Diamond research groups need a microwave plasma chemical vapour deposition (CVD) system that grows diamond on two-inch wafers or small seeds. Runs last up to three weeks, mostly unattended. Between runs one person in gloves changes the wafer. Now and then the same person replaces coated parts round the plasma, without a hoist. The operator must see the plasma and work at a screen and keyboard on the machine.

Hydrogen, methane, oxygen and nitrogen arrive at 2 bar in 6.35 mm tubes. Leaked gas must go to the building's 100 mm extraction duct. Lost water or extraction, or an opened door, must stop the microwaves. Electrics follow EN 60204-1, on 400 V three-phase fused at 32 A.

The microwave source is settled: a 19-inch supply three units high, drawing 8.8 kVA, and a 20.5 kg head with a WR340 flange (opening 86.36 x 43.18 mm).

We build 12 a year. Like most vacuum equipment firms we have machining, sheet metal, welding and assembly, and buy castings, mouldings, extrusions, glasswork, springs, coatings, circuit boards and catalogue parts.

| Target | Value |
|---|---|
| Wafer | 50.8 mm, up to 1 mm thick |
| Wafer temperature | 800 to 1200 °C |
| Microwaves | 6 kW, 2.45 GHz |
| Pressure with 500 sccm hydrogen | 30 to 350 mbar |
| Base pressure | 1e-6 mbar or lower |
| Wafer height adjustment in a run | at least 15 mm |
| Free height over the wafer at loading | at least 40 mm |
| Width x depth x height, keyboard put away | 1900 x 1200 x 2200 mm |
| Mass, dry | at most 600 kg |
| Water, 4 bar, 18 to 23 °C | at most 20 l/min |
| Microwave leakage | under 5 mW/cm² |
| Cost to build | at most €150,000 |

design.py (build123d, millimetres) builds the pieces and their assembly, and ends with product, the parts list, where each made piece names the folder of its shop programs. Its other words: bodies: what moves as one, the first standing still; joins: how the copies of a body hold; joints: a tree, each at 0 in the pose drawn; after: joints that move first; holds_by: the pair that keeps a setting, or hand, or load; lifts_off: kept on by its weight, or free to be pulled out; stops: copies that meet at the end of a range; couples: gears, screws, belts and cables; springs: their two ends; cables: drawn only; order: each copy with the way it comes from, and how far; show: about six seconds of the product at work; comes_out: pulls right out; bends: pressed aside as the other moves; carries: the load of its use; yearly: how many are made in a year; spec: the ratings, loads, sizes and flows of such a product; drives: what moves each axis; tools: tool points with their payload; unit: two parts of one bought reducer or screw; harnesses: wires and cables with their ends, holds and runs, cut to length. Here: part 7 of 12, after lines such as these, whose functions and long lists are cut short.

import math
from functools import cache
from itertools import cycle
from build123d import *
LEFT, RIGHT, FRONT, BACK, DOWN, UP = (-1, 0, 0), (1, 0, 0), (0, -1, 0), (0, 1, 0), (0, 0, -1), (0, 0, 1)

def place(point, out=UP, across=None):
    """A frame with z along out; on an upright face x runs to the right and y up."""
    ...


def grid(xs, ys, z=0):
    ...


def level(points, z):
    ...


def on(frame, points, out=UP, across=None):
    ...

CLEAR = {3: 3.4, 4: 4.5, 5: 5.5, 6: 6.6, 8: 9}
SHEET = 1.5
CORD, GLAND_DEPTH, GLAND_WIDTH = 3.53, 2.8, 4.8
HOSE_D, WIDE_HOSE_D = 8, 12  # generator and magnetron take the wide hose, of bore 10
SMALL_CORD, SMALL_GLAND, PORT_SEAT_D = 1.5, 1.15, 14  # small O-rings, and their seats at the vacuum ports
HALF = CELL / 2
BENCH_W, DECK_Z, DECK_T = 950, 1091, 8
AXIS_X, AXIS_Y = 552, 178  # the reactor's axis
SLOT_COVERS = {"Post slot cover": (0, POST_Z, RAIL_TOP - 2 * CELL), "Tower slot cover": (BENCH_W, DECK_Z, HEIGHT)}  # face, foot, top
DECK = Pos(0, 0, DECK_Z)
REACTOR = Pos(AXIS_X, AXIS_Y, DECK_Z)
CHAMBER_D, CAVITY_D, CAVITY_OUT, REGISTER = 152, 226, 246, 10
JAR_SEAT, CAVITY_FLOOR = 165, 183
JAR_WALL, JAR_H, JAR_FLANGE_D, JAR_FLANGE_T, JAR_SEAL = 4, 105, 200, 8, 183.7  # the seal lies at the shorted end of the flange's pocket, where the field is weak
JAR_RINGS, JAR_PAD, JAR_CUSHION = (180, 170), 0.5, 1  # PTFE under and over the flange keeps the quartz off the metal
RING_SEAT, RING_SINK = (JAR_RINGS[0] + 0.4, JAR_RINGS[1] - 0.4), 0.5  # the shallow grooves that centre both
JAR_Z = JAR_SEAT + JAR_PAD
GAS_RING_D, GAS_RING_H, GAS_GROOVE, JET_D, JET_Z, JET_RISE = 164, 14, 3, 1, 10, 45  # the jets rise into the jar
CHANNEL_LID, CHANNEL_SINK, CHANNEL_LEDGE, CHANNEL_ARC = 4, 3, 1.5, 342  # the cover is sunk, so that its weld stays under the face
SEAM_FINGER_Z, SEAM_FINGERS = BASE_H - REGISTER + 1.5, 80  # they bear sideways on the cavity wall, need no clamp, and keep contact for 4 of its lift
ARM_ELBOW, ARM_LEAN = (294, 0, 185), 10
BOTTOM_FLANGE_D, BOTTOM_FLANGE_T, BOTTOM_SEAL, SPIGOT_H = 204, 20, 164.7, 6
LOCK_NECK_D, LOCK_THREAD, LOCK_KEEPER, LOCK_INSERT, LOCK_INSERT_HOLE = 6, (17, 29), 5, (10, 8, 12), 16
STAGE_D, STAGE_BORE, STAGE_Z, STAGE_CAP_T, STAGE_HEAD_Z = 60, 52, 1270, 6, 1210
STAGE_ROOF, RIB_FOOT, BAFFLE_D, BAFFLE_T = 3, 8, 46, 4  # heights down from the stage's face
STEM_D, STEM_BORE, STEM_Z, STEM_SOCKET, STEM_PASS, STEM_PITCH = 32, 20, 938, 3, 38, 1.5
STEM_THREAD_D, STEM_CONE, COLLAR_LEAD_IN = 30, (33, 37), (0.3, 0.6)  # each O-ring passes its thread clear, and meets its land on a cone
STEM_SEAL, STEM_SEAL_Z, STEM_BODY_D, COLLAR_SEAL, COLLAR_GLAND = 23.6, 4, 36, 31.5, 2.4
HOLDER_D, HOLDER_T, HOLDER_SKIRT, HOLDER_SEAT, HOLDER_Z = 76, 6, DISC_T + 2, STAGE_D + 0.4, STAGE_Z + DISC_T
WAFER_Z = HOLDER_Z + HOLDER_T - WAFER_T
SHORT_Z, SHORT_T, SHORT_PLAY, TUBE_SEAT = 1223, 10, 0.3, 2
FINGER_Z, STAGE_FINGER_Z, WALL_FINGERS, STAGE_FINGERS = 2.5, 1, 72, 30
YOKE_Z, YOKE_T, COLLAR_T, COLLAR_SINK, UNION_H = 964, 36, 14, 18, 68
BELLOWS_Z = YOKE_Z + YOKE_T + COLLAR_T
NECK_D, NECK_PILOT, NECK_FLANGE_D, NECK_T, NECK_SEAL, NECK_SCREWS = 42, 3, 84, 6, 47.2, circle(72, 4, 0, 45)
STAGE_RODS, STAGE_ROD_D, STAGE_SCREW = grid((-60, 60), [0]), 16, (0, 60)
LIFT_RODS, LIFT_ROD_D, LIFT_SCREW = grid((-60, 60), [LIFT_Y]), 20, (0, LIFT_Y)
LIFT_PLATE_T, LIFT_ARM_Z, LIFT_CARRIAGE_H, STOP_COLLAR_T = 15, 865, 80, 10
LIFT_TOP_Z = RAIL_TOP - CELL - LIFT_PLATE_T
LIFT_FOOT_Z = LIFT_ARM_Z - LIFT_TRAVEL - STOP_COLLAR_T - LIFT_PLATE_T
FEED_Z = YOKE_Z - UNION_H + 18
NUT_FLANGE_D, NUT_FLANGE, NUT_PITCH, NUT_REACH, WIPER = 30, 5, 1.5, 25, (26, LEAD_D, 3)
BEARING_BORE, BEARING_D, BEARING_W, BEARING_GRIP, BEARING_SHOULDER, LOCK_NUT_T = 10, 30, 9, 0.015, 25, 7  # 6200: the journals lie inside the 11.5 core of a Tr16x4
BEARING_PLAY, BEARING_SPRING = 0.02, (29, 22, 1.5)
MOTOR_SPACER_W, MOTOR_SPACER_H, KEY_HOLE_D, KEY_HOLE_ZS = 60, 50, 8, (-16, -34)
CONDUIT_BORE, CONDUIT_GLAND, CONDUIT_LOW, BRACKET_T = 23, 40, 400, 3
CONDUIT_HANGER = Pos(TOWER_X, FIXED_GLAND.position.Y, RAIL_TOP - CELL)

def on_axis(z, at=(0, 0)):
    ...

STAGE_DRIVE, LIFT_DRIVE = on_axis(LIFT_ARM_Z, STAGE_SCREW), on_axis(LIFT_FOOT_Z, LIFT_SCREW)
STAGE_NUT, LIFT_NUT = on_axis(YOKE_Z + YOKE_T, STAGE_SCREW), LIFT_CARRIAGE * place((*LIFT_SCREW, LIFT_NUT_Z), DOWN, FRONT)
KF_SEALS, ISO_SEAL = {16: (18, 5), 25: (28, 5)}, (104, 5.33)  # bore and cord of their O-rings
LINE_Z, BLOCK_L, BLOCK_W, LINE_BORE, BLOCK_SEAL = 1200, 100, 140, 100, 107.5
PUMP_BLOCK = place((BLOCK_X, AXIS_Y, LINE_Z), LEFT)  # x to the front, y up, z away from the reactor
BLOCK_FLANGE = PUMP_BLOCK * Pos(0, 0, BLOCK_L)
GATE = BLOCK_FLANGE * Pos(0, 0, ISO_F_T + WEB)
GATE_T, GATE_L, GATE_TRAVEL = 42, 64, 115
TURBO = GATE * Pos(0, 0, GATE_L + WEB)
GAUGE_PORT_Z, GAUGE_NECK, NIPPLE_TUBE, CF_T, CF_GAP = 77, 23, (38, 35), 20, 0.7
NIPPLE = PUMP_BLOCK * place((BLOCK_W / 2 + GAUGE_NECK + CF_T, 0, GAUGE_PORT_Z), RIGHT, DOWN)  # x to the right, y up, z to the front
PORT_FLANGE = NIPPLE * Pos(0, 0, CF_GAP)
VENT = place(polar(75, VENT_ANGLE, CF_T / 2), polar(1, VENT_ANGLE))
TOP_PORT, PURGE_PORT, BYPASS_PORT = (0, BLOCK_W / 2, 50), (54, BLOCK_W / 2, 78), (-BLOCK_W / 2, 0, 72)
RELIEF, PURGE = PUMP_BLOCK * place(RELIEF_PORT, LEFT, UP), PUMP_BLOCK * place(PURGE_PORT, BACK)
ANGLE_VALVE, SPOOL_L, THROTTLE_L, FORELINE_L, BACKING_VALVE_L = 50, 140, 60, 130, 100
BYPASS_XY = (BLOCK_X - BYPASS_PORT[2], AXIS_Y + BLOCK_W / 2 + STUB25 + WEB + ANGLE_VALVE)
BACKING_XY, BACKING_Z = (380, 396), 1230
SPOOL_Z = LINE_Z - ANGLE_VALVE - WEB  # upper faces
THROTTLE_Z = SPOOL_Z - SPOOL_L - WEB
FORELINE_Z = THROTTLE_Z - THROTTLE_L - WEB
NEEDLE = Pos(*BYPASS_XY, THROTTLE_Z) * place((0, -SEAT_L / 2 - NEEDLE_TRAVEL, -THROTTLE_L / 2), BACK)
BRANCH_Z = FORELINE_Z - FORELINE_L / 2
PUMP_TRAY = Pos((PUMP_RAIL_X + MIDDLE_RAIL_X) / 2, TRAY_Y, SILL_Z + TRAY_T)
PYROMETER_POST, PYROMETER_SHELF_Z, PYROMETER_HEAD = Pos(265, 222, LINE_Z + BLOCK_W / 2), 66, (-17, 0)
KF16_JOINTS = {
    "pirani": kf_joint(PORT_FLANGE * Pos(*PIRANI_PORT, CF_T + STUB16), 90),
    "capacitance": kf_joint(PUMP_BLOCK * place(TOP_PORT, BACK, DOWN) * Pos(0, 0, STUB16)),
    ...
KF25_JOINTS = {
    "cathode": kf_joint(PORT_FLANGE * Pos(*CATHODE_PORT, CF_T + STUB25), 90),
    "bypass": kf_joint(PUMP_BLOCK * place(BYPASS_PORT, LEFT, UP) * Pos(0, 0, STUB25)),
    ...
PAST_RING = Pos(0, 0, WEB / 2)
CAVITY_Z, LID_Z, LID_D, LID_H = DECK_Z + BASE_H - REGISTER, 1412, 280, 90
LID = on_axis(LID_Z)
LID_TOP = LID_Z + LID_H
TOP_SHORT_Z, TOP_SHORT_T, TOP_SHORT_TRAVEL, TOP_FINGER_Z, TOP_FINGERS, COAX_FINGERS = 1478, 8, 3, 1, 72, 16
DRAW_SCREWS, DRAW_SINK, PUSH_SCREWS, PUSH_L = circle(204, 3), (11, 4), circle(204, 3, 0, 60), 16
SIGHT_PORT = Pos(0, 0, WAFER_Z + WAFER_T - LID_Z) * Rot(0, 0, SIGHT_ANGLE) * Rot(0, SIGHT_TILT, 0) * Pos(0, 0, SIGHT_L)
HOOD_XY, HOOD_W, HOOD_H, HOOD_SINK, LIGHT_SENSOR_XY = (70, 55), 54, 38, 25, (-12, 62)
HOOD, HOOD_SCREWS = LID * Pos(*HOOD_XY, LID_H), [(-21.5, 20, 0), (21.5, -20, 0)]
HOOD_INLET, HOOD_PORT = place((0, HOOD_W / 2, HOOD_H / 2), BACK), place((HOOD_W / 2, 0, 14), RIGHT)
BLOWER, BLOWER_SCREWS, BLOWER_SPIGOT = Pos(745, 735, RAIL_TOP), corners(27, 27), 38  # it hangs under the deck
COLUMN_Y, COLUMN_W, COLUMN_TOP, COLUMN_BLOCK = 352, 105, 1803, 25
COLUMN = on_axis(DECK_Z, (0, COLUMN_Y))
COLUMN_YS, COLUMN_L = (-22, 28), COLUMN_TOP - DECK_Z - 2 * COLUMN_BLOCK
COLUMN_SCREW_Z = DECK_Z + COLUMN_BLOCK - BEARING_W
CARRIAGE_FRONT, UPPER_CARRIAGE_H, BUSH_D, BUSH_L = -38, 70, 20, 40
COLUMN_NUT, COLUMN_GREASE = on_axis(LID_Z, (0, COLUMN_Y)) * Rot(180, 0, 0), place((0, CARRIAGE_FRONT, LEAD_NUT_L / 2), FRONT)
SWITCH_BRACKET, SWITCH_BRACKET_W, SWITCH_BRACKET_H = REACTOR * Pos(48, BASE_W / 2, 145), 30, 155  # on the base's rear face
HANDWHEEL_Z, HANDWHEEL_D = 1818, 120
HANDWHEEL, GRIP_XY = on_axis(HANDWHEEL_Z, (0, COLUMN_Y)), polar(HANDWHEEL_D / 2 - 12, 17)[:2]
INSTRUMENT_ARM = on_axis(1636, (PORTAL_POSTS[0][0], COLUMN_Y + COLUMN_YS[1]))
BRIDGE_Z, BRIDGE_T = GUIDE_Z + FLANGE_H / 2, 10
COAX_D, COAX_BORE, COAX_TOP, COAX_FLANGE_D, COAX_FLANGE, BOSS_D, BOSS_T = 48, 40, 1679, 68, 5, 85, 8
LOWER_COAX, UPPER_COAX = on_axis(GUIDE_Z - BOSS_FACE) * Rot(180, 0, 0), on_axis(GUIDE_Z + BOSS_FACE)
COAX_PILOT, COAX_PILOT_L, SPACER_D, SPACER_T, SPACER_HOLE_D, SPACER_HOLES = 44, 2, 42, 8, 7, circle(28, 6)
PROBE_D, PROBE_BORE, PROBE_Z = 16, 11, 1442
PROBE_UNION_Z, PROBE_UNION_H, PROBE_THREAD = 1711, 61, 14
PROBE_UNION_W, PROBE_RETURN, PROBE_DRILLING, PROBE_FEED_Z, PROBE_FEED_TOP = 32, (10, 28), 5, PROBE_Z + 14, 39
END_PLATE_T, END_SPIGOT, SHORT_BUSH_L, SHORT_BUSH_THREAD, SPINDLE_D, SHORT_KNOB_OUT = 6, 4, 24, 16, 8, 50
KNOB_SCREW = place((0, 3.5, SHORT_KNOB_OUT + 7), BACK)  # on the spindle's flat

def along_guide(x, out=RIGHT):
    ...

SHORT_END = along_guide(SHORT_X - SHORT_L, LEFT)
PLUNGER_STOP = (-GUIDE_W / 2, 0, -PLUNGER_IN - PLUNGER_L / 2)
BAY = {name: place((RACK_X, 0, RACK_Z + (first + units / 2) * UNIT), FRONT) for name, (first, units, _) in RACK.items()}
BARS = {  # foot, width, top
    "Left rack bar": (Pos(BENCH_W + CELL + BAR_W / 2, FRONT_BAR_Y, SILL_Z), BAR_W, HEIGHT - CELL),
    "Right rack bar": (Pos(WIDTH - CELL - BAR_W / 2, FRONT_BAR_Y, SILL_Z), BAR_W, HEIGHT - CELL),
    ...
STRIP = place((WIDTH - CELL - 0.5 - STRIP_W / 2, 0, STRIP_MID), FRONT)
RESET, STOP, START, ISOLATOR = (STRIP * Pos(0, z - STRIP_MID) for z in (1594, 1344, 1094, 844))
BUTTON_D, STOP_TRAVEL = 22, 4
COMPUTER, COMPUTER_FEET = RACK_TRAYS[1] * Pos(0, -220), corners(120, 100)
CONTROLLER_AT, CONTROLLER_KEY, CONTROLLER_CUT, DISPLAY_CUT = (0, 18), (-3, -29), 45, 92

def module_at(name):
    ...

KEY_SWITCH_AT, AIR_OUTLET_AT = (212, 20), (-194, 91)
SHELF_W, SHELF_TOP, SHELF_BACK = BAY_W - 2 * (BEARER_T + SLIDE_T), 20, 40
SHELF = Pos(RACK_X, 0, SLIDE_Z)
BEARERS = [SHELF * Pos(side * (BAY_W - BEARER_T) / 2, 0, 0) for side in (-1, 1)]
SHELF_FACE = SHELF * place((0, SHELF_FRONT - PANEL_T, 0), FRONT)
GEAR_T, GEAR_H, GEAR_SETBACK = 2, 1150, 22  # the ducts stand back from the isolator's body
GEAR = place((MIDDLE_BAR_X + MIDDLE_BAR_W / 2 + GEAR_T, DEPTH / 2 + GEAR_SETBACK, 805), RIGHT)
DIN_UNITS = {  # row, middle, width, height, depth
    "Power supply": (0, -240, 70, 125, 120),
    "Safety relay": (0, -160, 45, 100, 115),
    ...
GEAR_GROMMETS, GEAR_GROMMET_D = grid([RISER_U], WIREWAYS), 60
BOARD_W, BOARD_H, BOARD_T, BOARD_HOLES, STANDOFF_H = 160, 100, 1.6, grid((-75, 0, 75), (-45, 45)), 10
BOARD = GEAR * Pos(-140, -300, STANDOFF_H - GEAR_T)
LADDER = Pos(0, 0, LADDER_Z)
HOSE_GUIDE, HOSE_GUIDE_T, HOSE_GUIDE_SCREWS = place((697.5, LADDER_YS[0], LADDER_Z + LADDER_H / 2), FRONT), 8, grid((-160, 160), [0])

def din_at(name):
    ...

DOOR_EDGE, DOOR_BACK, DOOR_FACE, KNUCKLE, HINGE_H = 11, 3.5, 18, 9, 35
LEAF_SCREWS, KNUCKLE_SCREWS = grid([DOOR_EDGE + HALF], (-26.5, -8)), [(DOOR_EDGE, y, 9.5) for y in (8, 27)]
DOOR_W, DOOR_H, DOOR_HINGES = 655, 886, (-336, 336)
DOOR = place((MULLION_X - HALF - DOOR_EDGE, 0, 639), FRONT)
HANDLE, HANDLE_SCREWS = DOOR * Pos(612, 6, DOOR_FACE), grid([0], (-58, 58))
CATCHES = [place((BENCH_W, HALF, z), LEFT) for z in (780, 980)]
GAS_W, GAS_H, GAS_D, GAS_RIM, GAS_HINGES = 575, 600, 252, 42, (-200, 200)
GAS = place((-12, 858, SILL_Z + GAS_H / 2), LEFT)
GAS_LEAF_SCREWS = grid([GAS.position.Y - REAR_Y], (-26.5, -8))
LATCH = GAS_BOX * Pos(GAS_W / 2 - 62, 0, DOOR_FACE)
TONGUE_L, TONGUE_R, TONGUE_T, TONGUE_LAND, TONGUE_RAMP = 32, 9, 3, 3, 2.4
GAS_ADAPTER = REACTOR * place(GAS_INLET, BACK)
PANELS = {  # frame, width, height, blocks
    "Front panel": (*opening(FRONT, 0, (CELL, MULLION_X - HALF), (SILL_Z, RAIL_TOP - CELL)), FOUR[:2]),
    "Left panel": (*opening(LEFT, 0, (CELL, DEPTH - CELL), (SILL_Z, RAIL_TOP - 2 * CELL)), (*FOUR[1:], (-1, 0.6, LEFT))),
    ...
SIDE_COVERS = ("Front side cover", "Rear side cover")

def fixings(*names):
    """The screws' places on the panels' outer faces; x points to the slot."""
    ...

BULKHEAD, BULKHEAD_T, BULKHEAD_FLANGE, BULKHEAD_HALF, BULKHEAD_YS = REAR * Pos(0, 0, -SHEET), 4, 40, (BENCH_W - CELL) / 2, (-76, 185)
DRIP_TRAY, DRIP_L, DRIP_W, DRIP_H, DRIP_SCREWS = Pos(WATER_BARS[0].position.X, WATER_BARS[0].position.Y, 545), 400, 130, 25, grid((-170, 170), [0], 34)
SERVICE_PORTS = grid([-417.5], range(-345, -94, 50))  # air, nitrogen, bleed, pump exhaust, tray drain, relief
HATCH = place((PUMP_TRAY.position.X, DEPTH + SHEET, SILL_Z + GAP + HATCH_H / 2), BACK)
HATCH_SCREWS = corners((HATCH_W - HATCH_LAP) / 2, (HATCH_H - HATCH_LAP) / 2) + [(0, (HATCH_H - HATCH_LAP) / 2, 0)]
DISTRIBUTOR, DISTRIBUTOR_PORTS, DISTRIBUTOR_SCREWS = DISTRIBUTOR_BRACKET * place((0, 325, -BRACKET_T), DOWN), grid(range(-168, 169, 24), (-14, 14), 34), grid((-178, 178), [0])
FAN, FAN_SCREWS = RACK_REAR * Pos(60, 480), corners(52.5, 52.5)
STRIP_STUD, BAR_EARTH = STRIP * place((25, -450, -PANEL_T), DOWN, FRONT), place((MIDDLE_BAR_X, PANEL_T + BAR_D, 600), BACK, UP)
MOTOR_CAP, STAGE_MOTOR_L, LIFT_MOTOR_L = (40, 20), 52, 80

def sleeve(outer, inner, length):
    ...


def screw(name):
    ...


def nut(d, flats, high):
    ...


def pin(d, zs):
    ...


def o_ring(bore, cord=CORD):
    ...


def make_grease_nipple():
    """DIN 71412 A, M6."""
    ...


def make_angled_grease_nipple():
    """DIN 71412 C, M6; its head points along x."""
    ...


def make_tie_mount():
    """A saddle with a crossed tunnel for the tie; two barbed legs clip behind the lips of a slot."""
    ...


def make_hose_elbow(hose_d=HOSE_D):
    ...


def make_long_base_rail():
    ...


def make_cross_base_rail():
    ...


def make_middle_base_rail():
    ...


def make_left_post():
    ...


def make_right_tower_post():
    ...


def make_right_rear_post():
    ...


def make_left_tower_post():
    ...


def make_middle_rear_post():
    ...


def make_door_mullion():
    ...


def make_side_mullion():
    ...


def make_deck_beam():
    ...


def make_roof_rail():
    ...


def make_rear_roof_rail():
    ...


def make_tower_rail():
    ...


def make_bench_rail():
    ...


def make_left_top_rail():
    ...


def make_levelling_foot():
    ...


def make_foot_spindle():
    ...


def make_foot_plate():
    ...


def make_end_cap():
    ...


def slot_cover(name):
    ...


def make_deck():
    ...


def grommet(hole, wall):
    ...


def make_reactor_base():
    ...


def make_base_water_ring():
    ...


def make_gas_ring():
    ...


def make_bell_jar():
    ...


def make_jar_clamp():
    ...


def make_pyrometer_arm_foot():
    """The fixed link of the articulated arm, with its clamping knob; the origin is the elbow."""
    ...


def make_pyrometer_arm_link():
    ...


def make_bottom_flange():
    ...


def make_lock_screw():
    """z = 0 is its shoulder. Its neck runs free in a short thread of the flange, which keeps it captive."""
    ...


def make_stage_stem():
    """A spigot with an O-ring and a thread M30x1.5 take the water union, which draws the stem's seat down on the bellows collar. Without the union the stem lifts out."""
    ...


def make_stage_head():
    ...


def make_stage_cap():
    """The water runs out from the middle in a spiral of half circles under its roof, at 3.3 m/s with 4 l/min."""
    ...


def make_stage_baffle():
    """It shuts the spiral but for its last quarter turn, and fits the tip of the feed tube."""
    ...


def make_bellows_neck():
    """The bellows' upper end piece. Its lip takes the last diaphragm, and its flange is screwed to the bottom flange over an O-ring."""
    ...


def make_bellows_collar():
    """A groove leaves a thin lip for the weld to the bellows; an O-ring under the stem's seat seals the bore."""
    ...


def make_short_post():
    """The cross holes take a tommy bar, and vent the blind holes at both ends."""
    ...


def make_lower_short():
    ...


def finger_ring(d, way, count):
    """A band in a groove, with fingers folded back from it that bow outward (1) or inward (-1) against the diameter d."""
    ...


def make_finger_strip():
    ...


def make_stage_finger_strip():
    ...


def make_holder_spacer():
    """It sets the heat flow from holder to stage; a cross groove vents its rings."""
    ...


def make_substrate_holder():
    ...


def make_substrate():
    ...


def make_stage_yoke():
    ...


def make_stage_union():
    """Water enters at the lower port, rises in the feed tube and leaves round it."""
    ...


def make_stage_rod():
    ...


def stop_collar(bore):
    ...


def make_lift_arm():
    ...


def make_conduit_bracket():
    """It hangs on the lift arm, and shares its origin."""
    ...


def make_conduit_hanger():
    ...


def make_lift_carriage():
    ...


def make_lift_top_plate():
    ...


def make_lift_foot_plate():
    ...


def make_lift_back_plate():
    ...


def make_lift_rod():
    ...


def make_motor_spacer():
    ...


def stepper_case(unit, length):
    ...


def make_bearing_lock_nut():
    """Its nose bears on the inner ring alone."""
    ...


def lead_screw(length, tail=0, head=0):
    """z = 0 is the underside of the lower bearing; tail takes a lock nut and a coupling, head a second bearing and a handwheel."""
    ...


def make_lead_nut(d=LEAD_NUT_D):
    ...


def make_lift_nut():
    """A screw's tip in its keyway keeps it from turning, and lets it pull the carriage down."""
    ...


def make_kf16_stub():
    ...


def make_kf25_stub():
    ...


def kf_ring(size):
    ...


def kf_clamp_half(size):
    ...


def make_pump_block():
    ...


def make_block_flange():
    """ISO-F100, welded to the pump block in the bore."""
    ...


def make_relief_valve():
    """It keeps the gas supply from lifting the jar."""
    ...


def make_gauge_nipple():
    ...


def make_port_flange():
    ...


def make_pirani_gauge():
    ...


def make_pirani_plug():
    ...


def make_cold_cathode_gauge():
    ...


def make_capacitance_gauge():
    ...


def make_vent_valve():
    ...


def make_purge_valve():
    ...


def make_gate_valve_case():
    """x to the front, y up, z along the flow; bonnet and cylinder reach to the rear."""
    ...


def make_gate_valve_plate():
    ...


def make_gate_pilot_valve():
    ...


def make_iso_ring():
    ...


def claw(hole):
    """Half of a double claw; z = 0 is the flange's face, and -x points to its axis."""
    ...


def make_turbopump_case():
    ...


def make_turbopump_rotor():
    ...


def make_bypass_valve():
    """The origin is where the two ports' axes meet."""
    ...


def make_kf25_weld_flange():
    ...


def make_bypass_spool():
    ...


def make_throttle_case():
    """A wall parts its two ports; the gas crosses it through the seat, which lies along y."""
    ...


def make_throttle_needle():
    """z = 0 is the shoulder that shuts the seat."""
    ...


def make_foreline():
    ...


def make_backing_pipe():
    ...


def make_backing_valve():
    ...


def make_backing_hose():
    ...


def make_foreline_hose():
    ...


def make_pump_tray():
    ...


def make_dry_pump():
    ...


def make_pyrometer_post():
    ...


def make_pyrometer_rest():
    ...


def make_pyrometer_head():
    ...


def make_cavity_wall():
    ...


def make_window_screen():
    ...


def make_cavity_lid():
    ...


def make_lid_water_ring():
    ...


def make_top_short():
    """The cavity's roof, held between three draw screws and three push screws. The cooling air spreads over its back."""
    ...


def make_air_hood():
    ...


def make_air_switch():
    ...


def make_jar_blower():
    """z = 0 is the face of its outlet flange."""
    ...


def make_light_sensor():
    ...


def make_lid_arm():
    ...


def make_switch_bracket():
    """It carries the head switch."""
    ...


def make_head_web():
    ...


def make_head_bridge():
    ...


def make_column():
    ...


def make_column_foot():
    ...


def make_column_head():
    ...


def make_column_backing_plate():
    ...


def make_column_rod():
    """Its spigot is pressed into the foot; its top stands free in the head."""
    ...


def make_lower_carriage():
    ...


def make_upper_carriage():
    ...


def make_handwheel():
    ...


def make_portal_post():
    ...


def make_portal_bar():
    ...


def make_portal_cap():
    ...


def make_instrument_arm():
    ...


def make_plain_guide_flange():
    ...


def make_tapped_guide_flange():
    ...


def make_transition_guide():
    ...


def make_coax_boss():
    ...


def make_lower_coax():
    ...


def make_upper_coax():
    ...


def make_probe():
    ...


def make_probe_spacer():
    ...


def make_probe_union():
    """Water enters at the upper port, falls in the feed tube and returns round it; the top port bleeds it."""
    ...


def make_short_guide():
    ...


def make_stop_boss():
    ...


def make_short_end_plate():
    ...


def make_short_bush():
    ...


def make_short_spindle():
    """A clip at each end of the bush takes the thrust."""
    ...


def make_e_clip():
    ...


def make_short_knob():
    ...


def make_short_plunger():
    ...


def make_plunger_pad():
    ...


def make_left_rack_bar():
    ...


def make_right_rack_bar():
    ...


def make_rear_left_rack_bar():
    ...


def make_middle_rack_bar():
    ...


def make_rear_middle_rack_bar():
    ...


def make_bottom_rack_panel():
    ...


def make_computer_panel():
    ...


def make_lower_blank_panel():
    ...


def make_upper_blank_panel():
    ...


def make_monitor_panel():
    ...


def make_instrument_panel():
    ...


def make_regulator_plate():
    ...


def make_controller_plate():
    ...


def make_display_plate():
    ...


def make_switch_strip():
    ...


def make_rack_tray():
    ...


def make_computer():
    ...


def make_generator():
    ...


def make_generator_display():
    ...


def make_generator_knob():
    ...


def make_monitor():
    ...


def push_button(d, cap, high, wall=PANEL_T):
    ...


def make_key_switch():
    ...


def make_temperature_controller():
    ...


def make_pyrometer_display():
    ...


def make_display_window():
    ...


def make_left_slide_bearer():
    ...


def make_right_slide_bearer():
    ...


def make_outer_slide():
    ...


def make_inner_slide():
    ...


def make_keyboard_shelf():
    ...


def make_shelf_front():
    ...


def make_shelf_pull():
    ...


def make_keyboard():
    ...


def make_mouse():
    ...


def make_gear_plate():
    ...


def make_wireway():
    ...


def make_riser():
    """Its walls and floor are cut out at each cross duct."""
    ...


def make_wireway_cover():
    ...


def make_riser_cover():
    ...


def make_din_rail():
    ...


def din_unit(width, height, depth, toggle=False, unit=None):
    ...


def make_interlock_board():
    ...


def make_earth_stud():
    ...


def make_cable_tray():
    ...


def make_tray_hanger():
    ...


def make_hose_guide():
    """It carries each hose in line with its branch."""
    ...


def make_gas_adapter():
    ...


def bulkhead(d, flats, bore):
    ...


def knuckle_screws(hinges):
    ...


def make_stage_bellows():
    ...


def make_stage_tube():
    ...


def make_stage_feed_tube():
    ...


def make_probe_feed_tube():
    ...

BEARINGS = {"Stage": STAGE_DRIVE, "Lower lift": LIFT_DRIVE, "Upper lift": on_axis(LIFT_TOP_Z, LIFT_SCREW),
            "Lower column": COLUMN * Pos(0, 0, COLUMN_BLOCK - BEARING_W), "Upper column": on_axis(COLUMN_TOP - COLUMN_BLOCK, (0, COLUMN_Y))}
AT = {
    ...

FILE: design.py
    "Drip tray screw": on(DRIP_TRAY * Pos(0, BULKHEAD_T), DRIP_SCREWS, BACK),
    "Drip tray nut": on(DRIP_TRAY * Pos(0, -SHEET), DRIP_SCREWS, FRONT),
    "Service port": on(BULKHEAD, SERVICE_PORTS),
    "Service port nut": on(BULKHEAD, level(SERVICE_PORTS, -BULKHEAD_T), DOWN),
    "Hatch nut": on(HATCH, level(HATCH_SCREWS, -2 * SHEET), DOWN),
    "Hatch screw": on(HATCH, HATCH_SCREWS),
    "Distributor screw": on(DISTRIBUTOR, level(DISTRIBUTOR_SCREWS, -BRACKET_T), DOWN),
    "Fan screw": on(FAN, FAN_SCREWS),
    "Panel screw": fixings(*[name for name in PANELS if name not in SIDE_COVERS]),
    "Wing screw": fixings(*SIDE_COVERS),
    # Doors
    "Hinge nut": [DOOR * Pos(0, y) * Pos(at) for y in DOOR_HINGES for at in LEAF_SCREWS] + [GAS * Pos(0, y, GAS.position.X) * Pos(at) for y in GAS_HINGES for at in GAS_LEAF_SCREWS],
    "Catch nut": CATCHES,
    "Catch screw": [at * Pos(0, 0, 7) for at in CATCHES],
    "Door hinge knuckle": on(DOOR, grid([0], DOOR_HINGES)),
    "Door knuckle screw": [DOOR * at for at in knuckle_screws(DOOR_HINGES)],
    "Handle screw": on(HANDLE, level(HANDLE_SCREWS, -SHEET), DOWN),
    "Door hinge leaf": on(DOOR, grid([0], DOOR_HINGES)),
    "Door leaf screw": [DOOR * Pos(0, y, 3) * Pos(at) for y in DOOR_HINGES for at in LEAF_SCREWS],
    "Gas door hinge knuckle": on(GAS, grid([0], GAS_HINGES)),
    "Gas door knuckle screw": [GAS * at for at in knuckle_screws(GAS_HINGES)],
    "Latch nut": [LATCH * place((0, 0, -SHEET), DOWN)],
    "Latch screw": [LATCH * place((0, 0, -DOOR_FACE - SHEET - TONGUE_T), DOWN)],
    "Gas door hinge leaf": on(GAS, grid([0], GAS_HINGES)),
    "Gas door leaf screw": [GAS * Pos(0, y, -6.5) * Pos(at) for y in GAS_HINGES for at in GAS_LEAF_SCREWS],
}

# A standard part with several uses is one piece, whose copies follow each other use by use
USES = {
    "Hammer nut": ["Foot plate nut", "Deck nut", "Base nut", "Lift hanger nut", "Conduit hanger nut", "Pump tray nut", "Rack bar nut", "Tray hanger nut",
                   "Earth slot nut", "Roof nut", "Cover nut", "Gas box nut", "Front panel nut", "Hinge nut", "Catch nut", "Bulkhead nut"],
    "Cable grommet": ["Deck grommet", "Roof grommet"],
    "Stage stop": ["Upper stage stop", "Lower stage stop"],
    "Carriage bush": ["Lower carriage bush", "Upper carriage bush"],
    "Round spacer": ["Magnetron spacer", "Tray spacer"],
    "Ring nut": ["Button nut", "Latch nut"],
    "Weld gland": ["Tube gland", "Manifold gland", "Reactor gland"],
    "Gas valve": ["Outlet valve", "Inlet valve", "Final valve"],
    "Bearing outer ring": [f"{name} bearing outer ring" for name in BEARINGS],
    "Bearing inner ring": [f"{name} bearing inner ring" for name in BEARINGS],
    "Coupling": ["Stage coupling", "Lift coupling"],
    "Water elbow": ["Stage fitting", "Lid elbow"],
    "Limit switch": ["Stage home switch", "Lower limit switch", "Upper limit switch"],
    "Interlock switch": ["Head switch", "Flange switch", "Gas door switch", "Lock switch"],
    "Clinch nut": ["DIN rail nut", "Hatch nut", "Valve hatch nut"],
    "Star knob": ["Instrument knob", "Earth knob"],
    "Small O-ring": ["Port O-ring", "Probe O-ring"],
    "Stepper drive": ["Lift drive", "Stage drive", "Throttle drive"],
    "Jack nut": ["Lower jack nut", "Upper jack nut"],
    "M12 panel nut": ["Home switch nut", "Limit switch nut", "Head switch nut", "Flange switch nut", "Gas door switch nut", "Small panel nut", "Service port nut", "Lock switch nut", "Bleed valve nut", "Tray drain nut"],
    "M4x12 cap screw": ["Plunger stop screw", "Upper stage stop screw", "Lower stage stop screw", "Lift stop screw", "KF16 clamp screw", "KF25 clamp screw", "Coax screw"],
    "M4x20 cap screw": ["Stub housing screw", "Stub cap screw", "Hood screw"],
    "M5x12 cap screw": ["Conduit bracket screw", "Pyrometer rest screw", "Water manifold screw", "Nut key screw"],
    "M5x16 cap screw": ["Lower short screw", "Guide hanger screw", "Neck screw", "Drip tray screw"],
    "Motor screw": ["Stage motor screw", "Lift motor screw"],
    "M6x16 cap screw": ["Foot plate screw", "Bridge screw", "Catch screw", "Gas door leaf screw", "Dry pump screw"],
    "M6x20 cap screw": ["Short flange screw", "Rack bar screw", "Tuner flange screw", "Isolator flange screw"],
    "M6x25 cap screw": ["Lift back screw", "Lift hanger screw"],
    "M6x30 cap screw": ["Column back screw", "Column head screw"],
    "M6x45 cap screw": ["Portal foot screw", "Magnetron screw"],
    "M8x25 cap screw": ["Stage rod screw", "Lift rod screw", "Gate valve screw"],
    "M8x30 cap screw": ["Lift arm screw", "Carriage screw", "Web screw"],
    "M8x35 cap screw": ["CF bolt", "Lid arm screw", "Pump block screw"],
    "M8x50 cap screw": ["Upright bolt", "Middle bar bolt"],
    "M6x16 countersunk screw": ["Deck screw", "Roof screw", "Blower screw"],
    "M3x6 button screw": ["Screen screw", "Board screw"],
    "M4x8 button screw": ["Computer screw", "Shelf screw", "Gas stick screw", "Door knuckle screw", "Gas door knuckle screw", "Latch screw", "Wireway screw"],
    "M4x10 button screw": ["Pull screw", "Monitor screw", "Fan screw", "Distributor screw"],
    "M5x10 button screw": ["Rack tray screw", "Gear plate screw", "Bearer screw", "Hatch screw", "DIN rail screw", "Valve hatch screw"],
    "M5x20 button screw": ["Hose guide screw", "Draw screw"],
    "M6x10 button screw": ["Cover screw", "Gas box screw", "Front panel screw"],
    "M6x12 button screw": ["Switch bracket screw", "Conduit hanger screw", "Pump tray screw", "Cable tray screw", "Rack screw", "Strip screw", "Panel screw", "Handle screw", "Door leaf screw", "Bulkhead screw"],
    "Compression fitting": ["Base fitting", "Turbo fitting", "Probe fitting", "Air outlet", "Branch fitting"],
    "M5x25 cap screw": ["Jar clamp screw", "Collar screw"],
    "M6x35 cap screw": ["Portal bar screw", "Tray spacer screw"],
    "M5x10 set screw": ["Stage nut set screw", "Column nut set screw", "Handwheel set screw"],
    "M5 nut": ["Hose guide nut", "Drip tray nut"],
    "Panel grommet": ["Gas box grommet", "Valve grommet", "Rack tray grommet"],
    "Needle valve": ["Nitrogen valve", "Bleed valve"],
    "Two-pole breaker": ["Pump breaker", "Control breaker"],
    "Contactor": ["Generator contactor", "Pump contactor"],
}
AT |= {name: [at for use in uses for at in AT[use]] for name, uses in USES.items()}

if __name__ == "__main__":
    assembly = Compound(children=[
        # Frame
        *[at * make_long_base_rail() for at in AT["Long base rail"]],  # Long base rail
        *[at * make_cross_base_rail() for at in AT["Cross base rail"]],  # Cross base rail
        *[at * make_middle_base_rail() for at in AT["Middle base rail"]],  # Middle base rail
        *[at * make_left_post() for at in AT["Left post"]],  # Left post
        *[at * make_right_tower_post() for at in AT["Right tower post"]],  # Right tower post
        *[at * make_right_rear_post() for at in AT["Right rear post"]],  # Right rear post
        *[at * make_left_tower_post() for at in AT["Left tower post"]],  # Left tower post
        *[at * make_middle_rear_post() for at in AT["Middle rear post"]],  # Middle rear post
        *[at * make_door_mullion() for at in AT["Door mullion"]],  # Door mullion
        *[at * make_side_mullion() for at in AT["Side mullion"]],  # Side mullion
        *[at * make_deck_beam() for at in AT["Deck beam"]],  # Deck beam
        *[at * make_roof_rail() for at in AT["Roof rail"]],  # Roof rail
        *[at * make_rear_roof_rail() for at in AT["Rear roof rail"]],  # Rear roof rail
        *[at * make_tower_rail() for at in AT["Tower rail"]],  # Tower rail
        *[at * make_bench_rail() for at in AT["Bench rail"]],  # Bench rail
        *[at * make_left_top_rail() for at in AT["Left top rail"]],  # Left top rail
        *[at * screw("ISO7380 M8x25") for at in AT["Rail screw"]],  # Rail screw
        *[at * make_end_cap() for at in AT["End cap"]],  # End cap
        *[at * make_foot_plate() for at in AT["Foot plate"]],  # Foot plate
        *[at * make_levelling_foot() for at in AT["Levelling foot"]],  # Levelling foot
        *[at * make_foot_spindle() for at in AT["Foot spindle"]],  # Foot spindle
        *[at * nut(12, 18, 6) for at in AT["Foot lock nut"]],  # Foot lock nut
        DECK * make_deck(),  # Deck-1
        Pos(SLOT_COVERS["Post slot cover"][0], HALF, SLOT_COVERS["Post slot cover"][1]) * slot_cover("Post slot cover"),  # Post slot cover-1
        Pos(SLOT_COVERS["Tower slot cover"][0], HALF, SLOT_COVERS["Tower slot cover"][1]) * slot_cover("Tower slot cover"),  # Tower slot cover-1
        # Reactor base and bell jar
        REACTOR * make_reactor_base(),  # Reactor base-1
        REACTOR * Pos(0, 0, CHANNEL_SINK) * make_base_water_ring(),  # Base water ring-1
        *[at * screw("ISO4762 M6x40") for at in AT["Base screw"]],  # Base screw
        *[at * pin(6, (0, 20)) for at in AT["Guide pin"]],  # Guide pin
        GAS_ADAPTER * make_gas_adapter(),  # Gas adapter-1
        REACTOR * Pos(0, 0, JAR_SEAT - GAS_RING_H) * make_gas_ring(),  # Gas ring-1
        REACTOR * Pos(0, 0, JAR_Z - GLAND_DEPTH / 2) * o_ring(JAR_SEAL),  # Jar O-ring-1
        REACTOR * Pos(0, 0, JAR_SEAT - RING_SINK) * sleeve(*JAR_RINGS, JAR_PAD + RING_SINK),  # Jar pad-1
        REACTOR * Pos(0, 0, JAR_Z) * make_bell_jar(),  # Bell jar-1
        REACTOR * Pos(0, 0, JAR_Z + JAR_FLANGE_T) * sleeve(*JAR_RINGS, JAR_CUSHION + RING_SINK),  # Jar cushion ring-1
        REACTOR * Pos(0, 0, JAR_SEAT) * make_jar_clamp(),  # Jar clamp-1
        REACTOR * Pos(0, 0, SEAM_FINGER_Z) * finger_ring(CAVITY_OUT, -1, SEAM_FINGERS),  # Cavity finger strip-1
        REACTOR * Pos(ARM_ELBOW) * make_pyrometer_arm_foot(),  # Pyrometer arm foot-1
        REACTOR * Pos(ARM_ELBOW) * make_pyrometer_arm_link(),  # Pyrometer arm link-1
        # Stage
        REACTOR * make_bottom_flange(),  # Bottom flange-1
        on_axis(DECK_Z - BOTTOM_FLANGE_T) * make_bellows_neck(),  # Bellows neck-1
        on_axis(DECK_Z - BOTTOM_FLANGE_T + GLAND_DEPTH / 2) * o_ring(NECK_SEAL),  # Neck O-ring-1
        on_axis(BELLOWS_Z) * make_stage_bellows(),  # Stage bellows-1
        on_axis(YOKE_Z + YOKE_T) * make_bellows_collar(),  # Bellows collar-1
        on_axis(BELLOWS_Z - (COLLAR_GLAND + COLLAR_LEAD_IN[1]) / 2) * o_ring(COLLAR_SEAL, SMALL_CORD),  # Collar O-ring-1
        on_axis(STEM_Z) * make_stage_stem(),  # Stage stem-1
        on_axis(STAGE_HEAD_Z) * make_stage_head(),  # Stage head-1
        on_axis(STEM_Z + STEM_SEAL_Z) * o_ring(STEM_SEAL, SMALL_CORD),  # Stem O-ring-1
        on_axis(STAGE_Z) * make_stage_cap(),  # Stage cap-1
        on_axis(STAGE_Z - RIB_FOOT) * make_stage_baffle(),  # Stage baffle-1
        on_axis(DECK_Z - GLAND_DEPTH / 2) * o_ring(BOTTOM_SEAL),  # Bottom O-ring-1
        *[at * make_short_post() for at in AT["Short post"]],  # Short post
        on_axis(SHORT_Z) * make_lower_short(),  # Lower short-1
        on_axis(SHORT_Z + FINGER_Z) * make_finger_strip(),  # Finger strip-1
        on_axis(SHORT_Z + STAGE_FINGER_Z) * make_stage_finger_strip(),  # Stage finger strip-1
        on_axis(SHORT_Z + SHORT_T - TUBE_SEAT) * make_stage_tube(),  # Stage tube-1
        *[at * make_stage_rod() for at in AT["Stage rod"]],  # Stage rod
        on_axis(YOKE_Z) * make_stage_yoke(),  # Stage yoke-1
        *[at * sleeve(26, STAGE_ROD_D + 0.06, YOKE_T) for at in AT["Stage bushing"]],  # Stage bushing
        STAGE_NUT * make_lead_nut(),  # Stage nut-1
        *[at * sleeve(*WIPER) for at in AT["Screw wiper"]],  # Screw wiper
        *[at * make_grease_nipple() for at in AT["Grease nipple"]],  # Grease nipple
        *[at * make_angled_grease_nipple() for at in AT["Angled grease nipple"]],  # Angled grease nipple
        *[at * make_lock_screw() for at in AT["Lock screw"]],  # Lock screw
        *[at * Pos(0, 0, -LOCK_INSERT[2]) * sleeve(*LOCK_INSERT) for at in AT["Thread insert"]],  # Thread insert
        on_axis(YOKE_Z - UNION_H) * make_stage_union(),  # Stage union-1
        on_axis(FEED_Z) * make_stage_feed_tube(),  # Stage feed tube-1
        STAGE_DRIVE * lead_screw(155, tail=24),  # Stage lead screw-1
        on_axis(LIFT_ARM_Z) * make_lift_arm(),  # Lift arm-1
        *[at * make_bearing_lock_nut() for at in AT["Bearing lock nut"]],  # Bearing lock nut
        *[at * make_motor_spacer() for at in AT["Motor spacer"]],  # Motor spacer
        STAGE_DRIVE * Pos(0, 0, -MOTOR_SPACER_H) * stepper_case("Stage motor case", STAGE_MOTOR_L),  # Stage motor case-1
        STAGE_DRIVE * Pos(0, 0, -MOTOR_SPACER_H) * pin(8, (-30, 21)),  # Stage motor shaft-1
        on_axis(STAGE_Z) * make_holder_spacer(),  # Holder spacer-1
        on_axis(HOLDER_Z) * make_substrate_holder(),  # Substrate holder-1
        on_axis(WAFER_Z) * make_substrate(),  # Substrate-1
        # Loading lift
        on_axis(LIFT_ARM_Z + LIFT_PLATE_T) * make_lift_carriage(),  # Lift carriage-1
        *[at * sleeve(32, LIFT_ROD_D + 0.06, LIFT_CARRIAGE_H) for at in AT["Lift bushing"]],  # Lift bushing
        LIFT_NUT * make_lift_nut(),  # Lift nut-1
        LIFT_DRIVE * lead_screw(LIFT_TOP_Z - LIFT_FOOT_Z, tail=24, head=BEARING_W),  # Lift lead screw-1
        *[at * make_lift_rod() for at in AT["Lift rod"]],  # Lift rod
        *[at * stop_collar(LIFT_ROD_D) for at in AT["Lift stop"]],  # Lift stop
        on_axis(LIFT_FOOT_Z) * make_lift_foot_plate(),  # Lift foot plate-1
        *[at * sleeve(*BEARING_SPRING) for at in AT["Bearing spring"]],  # Bearing spring
        on_axis(LIFT_FOOT_Z + LIFT_PLATE_T) * make_lift_back_plate(),  # Lift back plate-1
        on_axis(LIFT_TOP_Z) * make_lift_top_plate(),  # Lift top plate-1
        LIFT_DRIVE * Pos(0, 0, -MOTOR_SPACER_H) * stepper_case("Lift motor case", LIFT_MOTOR_L),  # Lift motor case-1
        LIFT_DRIVE * Pos(0, 0, -MOTOR_SPACER_H) * pin(8, (-30, 21)),  # Lift motor shaft-1
        on_axis(LIFT_ARM_Z) * make_conduit_bracket(),  # Conduit bracket-1
        CONDUIT_HANGER * make_conduit_hanger(),  # Conduit hanger-1
        *[at * bulkhead(CONDUIT_GLAND, 46, 32) for at in AT["Conduit gland"]],  # Conduit gland
        *[at * nut(CONDUIT_GLAND, 46, 7) for at in AT["Conduit gland nut"]],  # Conduit gland nut
        # Vacuum line
        PUMP_BLOCK * make_pump_block(),  # Pump block-1
        BLOCK_FLANGE * make_block_flange(),  # Block flange-1
        NIPPLE * make_gauge_nipple(),  # Gauge nipple-1
        *[at * make_kf16_stub() for at in AT["KF16 stub"]],  # KF16 stub
        *[at * make_kf25_stub() for at in AT["KF25 stub"]],  # KF25 stub
        *[at * o_ring(BLOCK_SEAL) for at in AT["Block O-ring"]],  # Block O-ring
        NIPPLE * Pos(0, 0, CF_GAP / 2 - 1) * sleeve(120.45, 101.8, 2),  # CF gasket-1
        PORT_FLANGE * make_port_flange(),  # Port flange-1
        PORT_FLANGE * VENT * make_vent_valve(),  # Vent valve-1
        PUMP_BLOCK * place(PURGE_PORT, BACK, DOWN) * make_purge_valve(),  # Purge valve-1
        RELIEF * make_relief_valve(),  # Relief valve-1
        GATE * make_gate_valve_case(),  # Gate valve case-1
        GATE * Pos(-GATE_TRAVEL, 0, GATE_T / 2) * make_gate_valve_plate(),  # Gate valve plate-1
        GATE * make_gate_pilot_valve(),  # Gate pilot valve-1
        *[at * make_iso_ring() for at in AT["ISO ring"]],  # ISO ring
        *[at * o_ring(*ISO_SEAL) for at in AT["ISO O-ring"]],  # ISO O-ring
        TURBO * make_turbopump_case(),  # Turbopump case-1
        TURBO * make_turbopump_rotor(),  # Turbopump rotor-1
        *[at * claw(8) for at in AT["Tapped claw"]],  # Tapped claw
        *[at * claw(CLEAR[8]) for at in AT["Plain claw"]],  # Plain claw
        *[at * screw("ISO4762 M8x40") for at in AT["Claw screw"]],  # Claw screw
        *[at * kf_ring(16) for at in AT["KF16 ring"]],  # KF16 ring
        *[at * o_ring(*KF_SEALS[16]) for at in AT["KF16 O-ring"]],  # KF16 O-ring
        *[at * kf_clamp_half(16) for at in AT["KF16 clamp half"]],  # KF16 clamp half
        *[at * kf_ring(25) for at in AT["KF25 ring"]],  # KF25 ring
        *[at * o_ring(*KF_SEALS[25]) for at in AT["KF25 O-ring"]],  # KF25 O-ring
        *[at * kf_clamp_half(25) for at in AT["KF25 clamp half"]],  # KF25 clamp half
        KF25_JOINTS["cathode"] * PAST_RING * make_cold_cathode_gauge(),  # Cold cathode gauge-1
        KF16_JOINTS["pirani"] * PAST_RING * make_pirani_gauge(),  # Pirani gauge-1
        KF16_JOINTS["pirani"] * PAST_RING * Rot(0, 0, -90) * make_pirani_plug(),  # Pirani plug-1
        KF16_JOINTS["capacitance"] * PAST_RING * make_capacitance_gauge(),  # Capacitance gauge-1
        Pos(*BYPASS_XY, LINE_Z) * make_bypass_valve(),  # Bypass valve-1
        Pos(*BYPASS_XY, SPOOL_Z) * make_bypass_spool(),  # Bypass spool-1
        *[at * make_kf25_weld_flange() for at in AT["KF25 weld flange"]],  # KF25 weld flange
        Pos(*BYPASS_XY, THROTTLE_Z) * make_throttle_case(),  # Throttle case-1
        NEEDLE * make_throttle_needle(),  # Throttle needle-1
        Pos(*BYPASS_XY, FORELINE_Z) * make_foreline(),  # Foreline-1

        Pos(*BYPASS_XY, BRANCH_Z) * make_backing_pipe(),  # Backing pipe-1
        Pos(*BACKING_XY, BACKING_Z + BACKING_VALVE_L) * make_backing_valve(),  # Backing valve-1
        KF16_JOINTS["turbo"] * make_backing_hose(),  # Backing hose-1
        KF25_JOINTS["hose"] * make_foreline_hose(),  # Foreline hose-1
        PUMP_TRAY * make_pump_tray(),  # Pump tray-1
        PUMP_TRAY * make_dry_pump(),  # Dry pump-1
        PYROMETER_POST * make_pyrometer_post(),  # Pyrometer post-1
        PYROMETER_POST * Pos(0, 0, PYROMETER_SHELF_Z) * make_pyrometer_rest(),  # Pyrometer rest-1
        PYROMETER_POST * Pos(*PYROMETER_HEAD, PYROMETER_SHELF_Z + 5) * make_pyrometer_head(),  # Pyrometer head-1
        # Column
        COLUMN * make_column_foot(),  # Column foot-1
        COLUMN * Pos(0, 0, COLUMN_BLOCK) * make_column(),  # Column-1
        COLUMN * Pos(0, 0, -DECK_T) * make_column_backing_plate(),  # Column backing plate-1
        *[at * screw("ISO4762 M6x65") for at in AT["Column foot screw"]],  # Column foot screw
        *[at * make_portal_post() for at in AT["Portal post"]],  # Portal post
        *[at * make_portal_bar() for at in AT["Portal bar"]],  # Portal bar
        *[at * make_portal_cap() for at in AT["Portal cap"]],  # Portal cap
        INSTRUMENT_ARM * make_instrument_arm(),  # Instrument arm-1
        *[at * screw("ISO4762 M4x30") for at in AT["Instrument arm screw"]],  # Instrument arm screw
        *[at * make_column_rod() for at in AT["Column rod"]],  # Column rod
        SWITCH_BRACKET * make_switch_bracket(),  # Switch bracket-1
        # Cavity and lid
        LID * make_cavity_lid(),  # Cavity lid-1
        LID * Pos(0, 0, CHANNEL_SINK) * make_lid_water_ring(),  # Lid water ring-1
        on_axis(CAVITY_Z) * make_cavity_wall(),  # Cavity wall-1
        *[at * pin(4, (0, 12)) for at in AT["Lid dowel"]],  # Lid dowel
        *[at * screw("ISO4762 M5x90") for at in AT["Lid screw"]],  # Lid screw
        *[at * make_window_screen() for at in AT["Window screen"]],  # Window screen
        on_axis(TOP_SHORT_Z) * make_top_short(),  # Top short-1
        on_axis(TOP_SHORT_Z + TOP_FINGER_Z) * finger_ring(CAVITY_D, 1, TOP_FINGERS),  # Top finger strip-1
        on_axis(TOP_SHORT_Z + TOP_FINGER_Z) * finger_ring(COAX_D, -1, COAX_FINGERS),  # Coax finger strip-1
        *[at * pin(6, (-PUSH_L, 0)) for at in AT["Push screw"]],  # Push screw
        BLOWER * make_jar_blower(),  # Jar blower-1
        HOOD * make_air_hood(),  # Air hood-1
        HOOD * HOOD_PORT * make_air_switch(),  # Air switch-1
        LID * SIGHT_PORT * make_pyrometer_head(),  # Pyrometer head-2
        LID * Pos(*LIGHT_SENSOR_XY, LID_H) * make_light_sensor(),  # Light sensor-1
        LID * make_lid_arm(),  # Lid arm-1
        on_axis(LID_Z, (0, COLUMN_Y)) * make_lower_carriage(),  # Lower carriage-1
        COLUMN_NUT * make_lead_nut(),  # Column nut-1
        on_axis(LID_TOP) * make_head_web(),  # Head web-1
        # Transition, probe and sliding short
        along_guide(AXIS_X) * make_transition_guide(),  # Transition guide-1
        *[at * make_plain_guide_flange() for at in AT["Plain guide flange"]],  # Plain guide flange
        *[at * make_tapped_guide_flange() for at in AT["Tapped guide flange"]],  # Tapped guide flange
        *[at * make_coax_boss() for at in AT["Coax boss"]],  # Coax boss
        LOWER_COAX * make_lower_coax(),  # Lower coax-1
        UPPER_COAX * make_upper_coax(),  # Upper coax-1
        LOWER_COAX * Pos(0, 0, -COAX_PILOT_L) * make_probe_spacer(),  # Probe spacer-1
        on_axis(PROBE_Z) * make_probe(),  # Probe-1
        on_axis(COAX_TOP) * nut(PROBE_D, 24, 8),  # Probe lock nut-1
        on_axis(PROBE_UNION_Z) * make_probe_union(),  # Probe union-1
        on_axis(PROBE_FEED_Z) * make_probe_feed_tube(),  # Probe feed tube-1
        on_axis(PROBE_UNION_Z + PROBE_UNION_H) * Rot(0, 0, 160) * make_hose_elbow(4),  # Bleed elbow-1
        on_axis(BRIDGE_Z) * make_head_bridge(),  # Head bridge-1
        on_axis(BRIDGE_Z - UPPER_CARRIAGE_H, (0, COLUMN_Y)) * make_upper_carriage(),  # Upper carriage-1
        on_axis(COLUMN_SCREW_Z, (0, COLUMN_Y)) * lead_screw(COLUMN_L + BEARING_W, head=HANDWHEEL_Z + 20 - COLUMN_TOP + COLUMN_BLOCK),  # Column lead screw-1
        on_axis(COLUMN_TOP - COLUMN_BLOCK, (0, COLUMN_Y)) * make_column_head(),  # Column head-1
        HANDWHEEL * make_handwheel(),  # Handwheel-1
        SHORT_END * make_short_guide(),  # Short guide-1
        SHORT_END * make_short_end_plate(),  # Short end plate-1
        SHORT_END * place(PLUNGER_STOP, LEFT) * make_stop_boss(),  # Stop boss-1
        SHORT_END * Pos(0, 0, END_PLATE_T) * make_short_bush(),  # Short bush-1
        SHORT_END * make_short_spindle(),  # Short spindle-1
        *[at * make_e_clip() for at in AT["Spindle clip"]],  # Spindle clip
        SHORT_END * Pos(0, 0, SHORT_KNOB_OUT) * make_short_knob(),  # Short knob-1
        SHORT_END * KNOB_SCREW * Pos(0, 0, 6) * pin(4, (-6, 0)),  # Knob set screw-1
        SHORT_END * Pos(0, 0, PLUNGER_STOP[2]) * make_short_plunger(),  # Short plunger-1
        *[at * make_plunger_pad() for at in AT["Plunger pad"]],  # Plunger pad
        # Rack
        BARS["Left rack bar"][0] * make_left_rack_bar(),  # Left rack bar-1
        BARS["Right rack bar"][0] * make_right_rack_bar(),  # Right rack bar-1
        BARS["Rear left rack bar"][0] * make_rear_left_rack_bar(),  # Rear left rack bar-1
        BARS["Middle rack bar"][0] * make_middle_rack_bar(),  # Middle rack bar-1
        BARS["Rear middle rack bar"][0] * make_rear_middle_rack_bar(),  # Rear middle rack bar-1
        *[at * make_rack_tray() for at in AT["Rack tray"]],  # Rack tray
        COMPUTER * make_computer(),  # Computer-1
        # Electrics
        GEAR * make_gear_plate(),  # Gear plate-1
        *[at * sleeve(4.2, 3, STANDOFF_H) for at in AT["Board standoff"]],  # Board standoff
        *[at * grommet(GEAR_GROMMET_D, GEAR_T) for at in AT["Gear grommet"]],  # Gear grommet
        *[at * make_din_rail() for at in AT["DIN rail"]],  # DIN rail
        din_at("Controller") * din_unit(*DIN_UNITS["Controller"][2:], unit="Controller"),  # Controller-1
        din_at("Safety relay") * din_unit(*DIN_UNITS["Safety relay"][2:]),  # Safety relay-1
        *[at * din_unit(*DIN_UNITS["Lift drive"][2:]) for at in AT["Stepper drive"]],  # Stepper drive
        din_at("Power supply") * din_unit(*DIN_UNITS["Power supply"][2:]),  # Power supply-1
        din_at("Generator breaker") * din_unit(*DIN_UNITS["Generator breaker"][2:], toggle=True),  # Generator breaker-1
        din_at("Fuse module") * din_unit(*DIN_UNITS["Fuse module"][2:]),  # Fuse module-1
        din_at("Terminal row") * din_unit(*DIN_UNITS["Terminal row"][2:]),  # Terminal row-1
        din_at("Earth terminals") * din_unit(*DIN_UNITS["Earth terminals"][2:]),  # Earth terminals-1
        din_at("Valve island") * din_unit(*DIN_UNITS["Valve island"][2:], unit="Valve island"),  # Valve island-1
        BOARD * make_interlock_board(),  # Interlock board-1
        *[at * make_wireway() for at in AT["Wireway"]],  # Wireway
        *[at * make_riser() for at in AT["Riser"]],  # Riser
        *[at * make_wireway_cover() for at in AT["Wireway cover"]],  # Wireway cover
        *[at * make_riser_cover() for at in AT["Riser cover"]],  # Riser cover
        *[at * make_tray_hanger() for at in AT["Tray hanger"]],  # Tray hanger
        LADDER * make_cable_tray(),  # Cable tray-1
        HOSE_GUIDE * make_hose_guide(),  # Hose guide-1
        *[at * make_earth_stud() for at in AT["Earth stud"]],  # Earth stud
        STRIP_STUD * make_earth_stud(),  # Strip earth stud-1
        *[at * make_tie_mount() for at in AT["Tie mount"]],  # Tie mount
        *[at * nut(6, 10, 5.2) for at in AT["Earth nut"]],  # Earth nut
        *[at * screw("ISO7380 M6x10") for at in AT["Earth screw"]],  # Earth screw
        # Keyboard shelf
        SHELF * make_keyboard_shelf(),  # Keyboard shelf-1
        SHELF_FACE * make_shelf_front(),  # Shelf front-1
        SHELF_FACE * make_shelf_pull(),  # Shelf pull-1
        *[at * make_outer_slide() for at in AT["Outer slide"]],  # Outer slide
        *[at * make_inner_slide() for at in AT["Inner slide"]],  # Inner slide
        BEARERS[0] * make_left_slide_bearer(),  # Left slide bearer-1
        BEARERS[1] * make_right_slide_bearer(),  # Right slide bearer-1
        *[at * screw("ISO10642 M4x6") for at in AT["Slide screw"]],  # Slide screw
        SHELF * Pos(0, -278, SHELF_TOP) * make_keyboard(),  # Keyboard-1
        SHELF * Pos(135, -105, SHELF_TOP) * Rot(0, 0, 10) * make_mouse(),  # Mouse-1
        # Rack front
        BAY["generator"] * make_generator(),  # Generator-1
        BAY["generator"] * make_generator_display(),  # Generator display-1
        BAY["generator"] * Pos(93, -8, 2) * make_generator_knob(),  # Generator knob-1
        BAY["generator"] * Pos(176, -8) * pin(22, (0, 4)),  # Generator switch-1
        *[at * make_hose_elbow(WIDE_HOSE_D) for at in AT["Generator elbow"]],  # Generator elbow
        BAY["6U"] * make_bottom_rack_panel(),  # Bottom rack panel-1
        BAY["8U"] * make_computer_panel(),  # Computer panel-1
        BAY["4U"] * make_lower_blank_panel(),  # Lower blank panel-1
        BAY["instruments"] * make_instrument_panel(),  # Instrument panel-1
        BAY["3U"] * make_upper_blank_panel(),  # Upper blank panel-1
        BAY["monitor"] * make_monitor_panel(),  # Monitor panel-1
        STRIP * make_switch_strip(),  # Switch strip-1
        BAY["monitor"] * make_monitor(),  # Monitor-1
        module_at("regulator") * make_regulator_plate(),  # Regulator plate-1
        module_at("controller") * make_controller_plate(),  # Controller plate-1
        module_at("display") * make_display_plate(),  # Display plate-1
        *[at * push_button(12, 27, 14) for at in AT["Needle valve"]],  # Needle valve
        module_at("controller") * Pos(CONTROLLER_KEY) * push_button(12, 19, 6),  # Controller key-1
        BAY["8U"] * Pos(KEY_SWITCH_AT) * make_key_switch(),  # Key switch-1
        module_at("controller") * Pos(CONTROLLER_AT) * make_temperature_controller(),  # Temperature controller-1
        module_at("display") * make_pyrometer_display(),  # Pyrometer display-1
        module_at("display") * make_display_window(),  # Display window-1
        RESET * push_button(BUTTON_D, 29, 13),  # Reset button-1
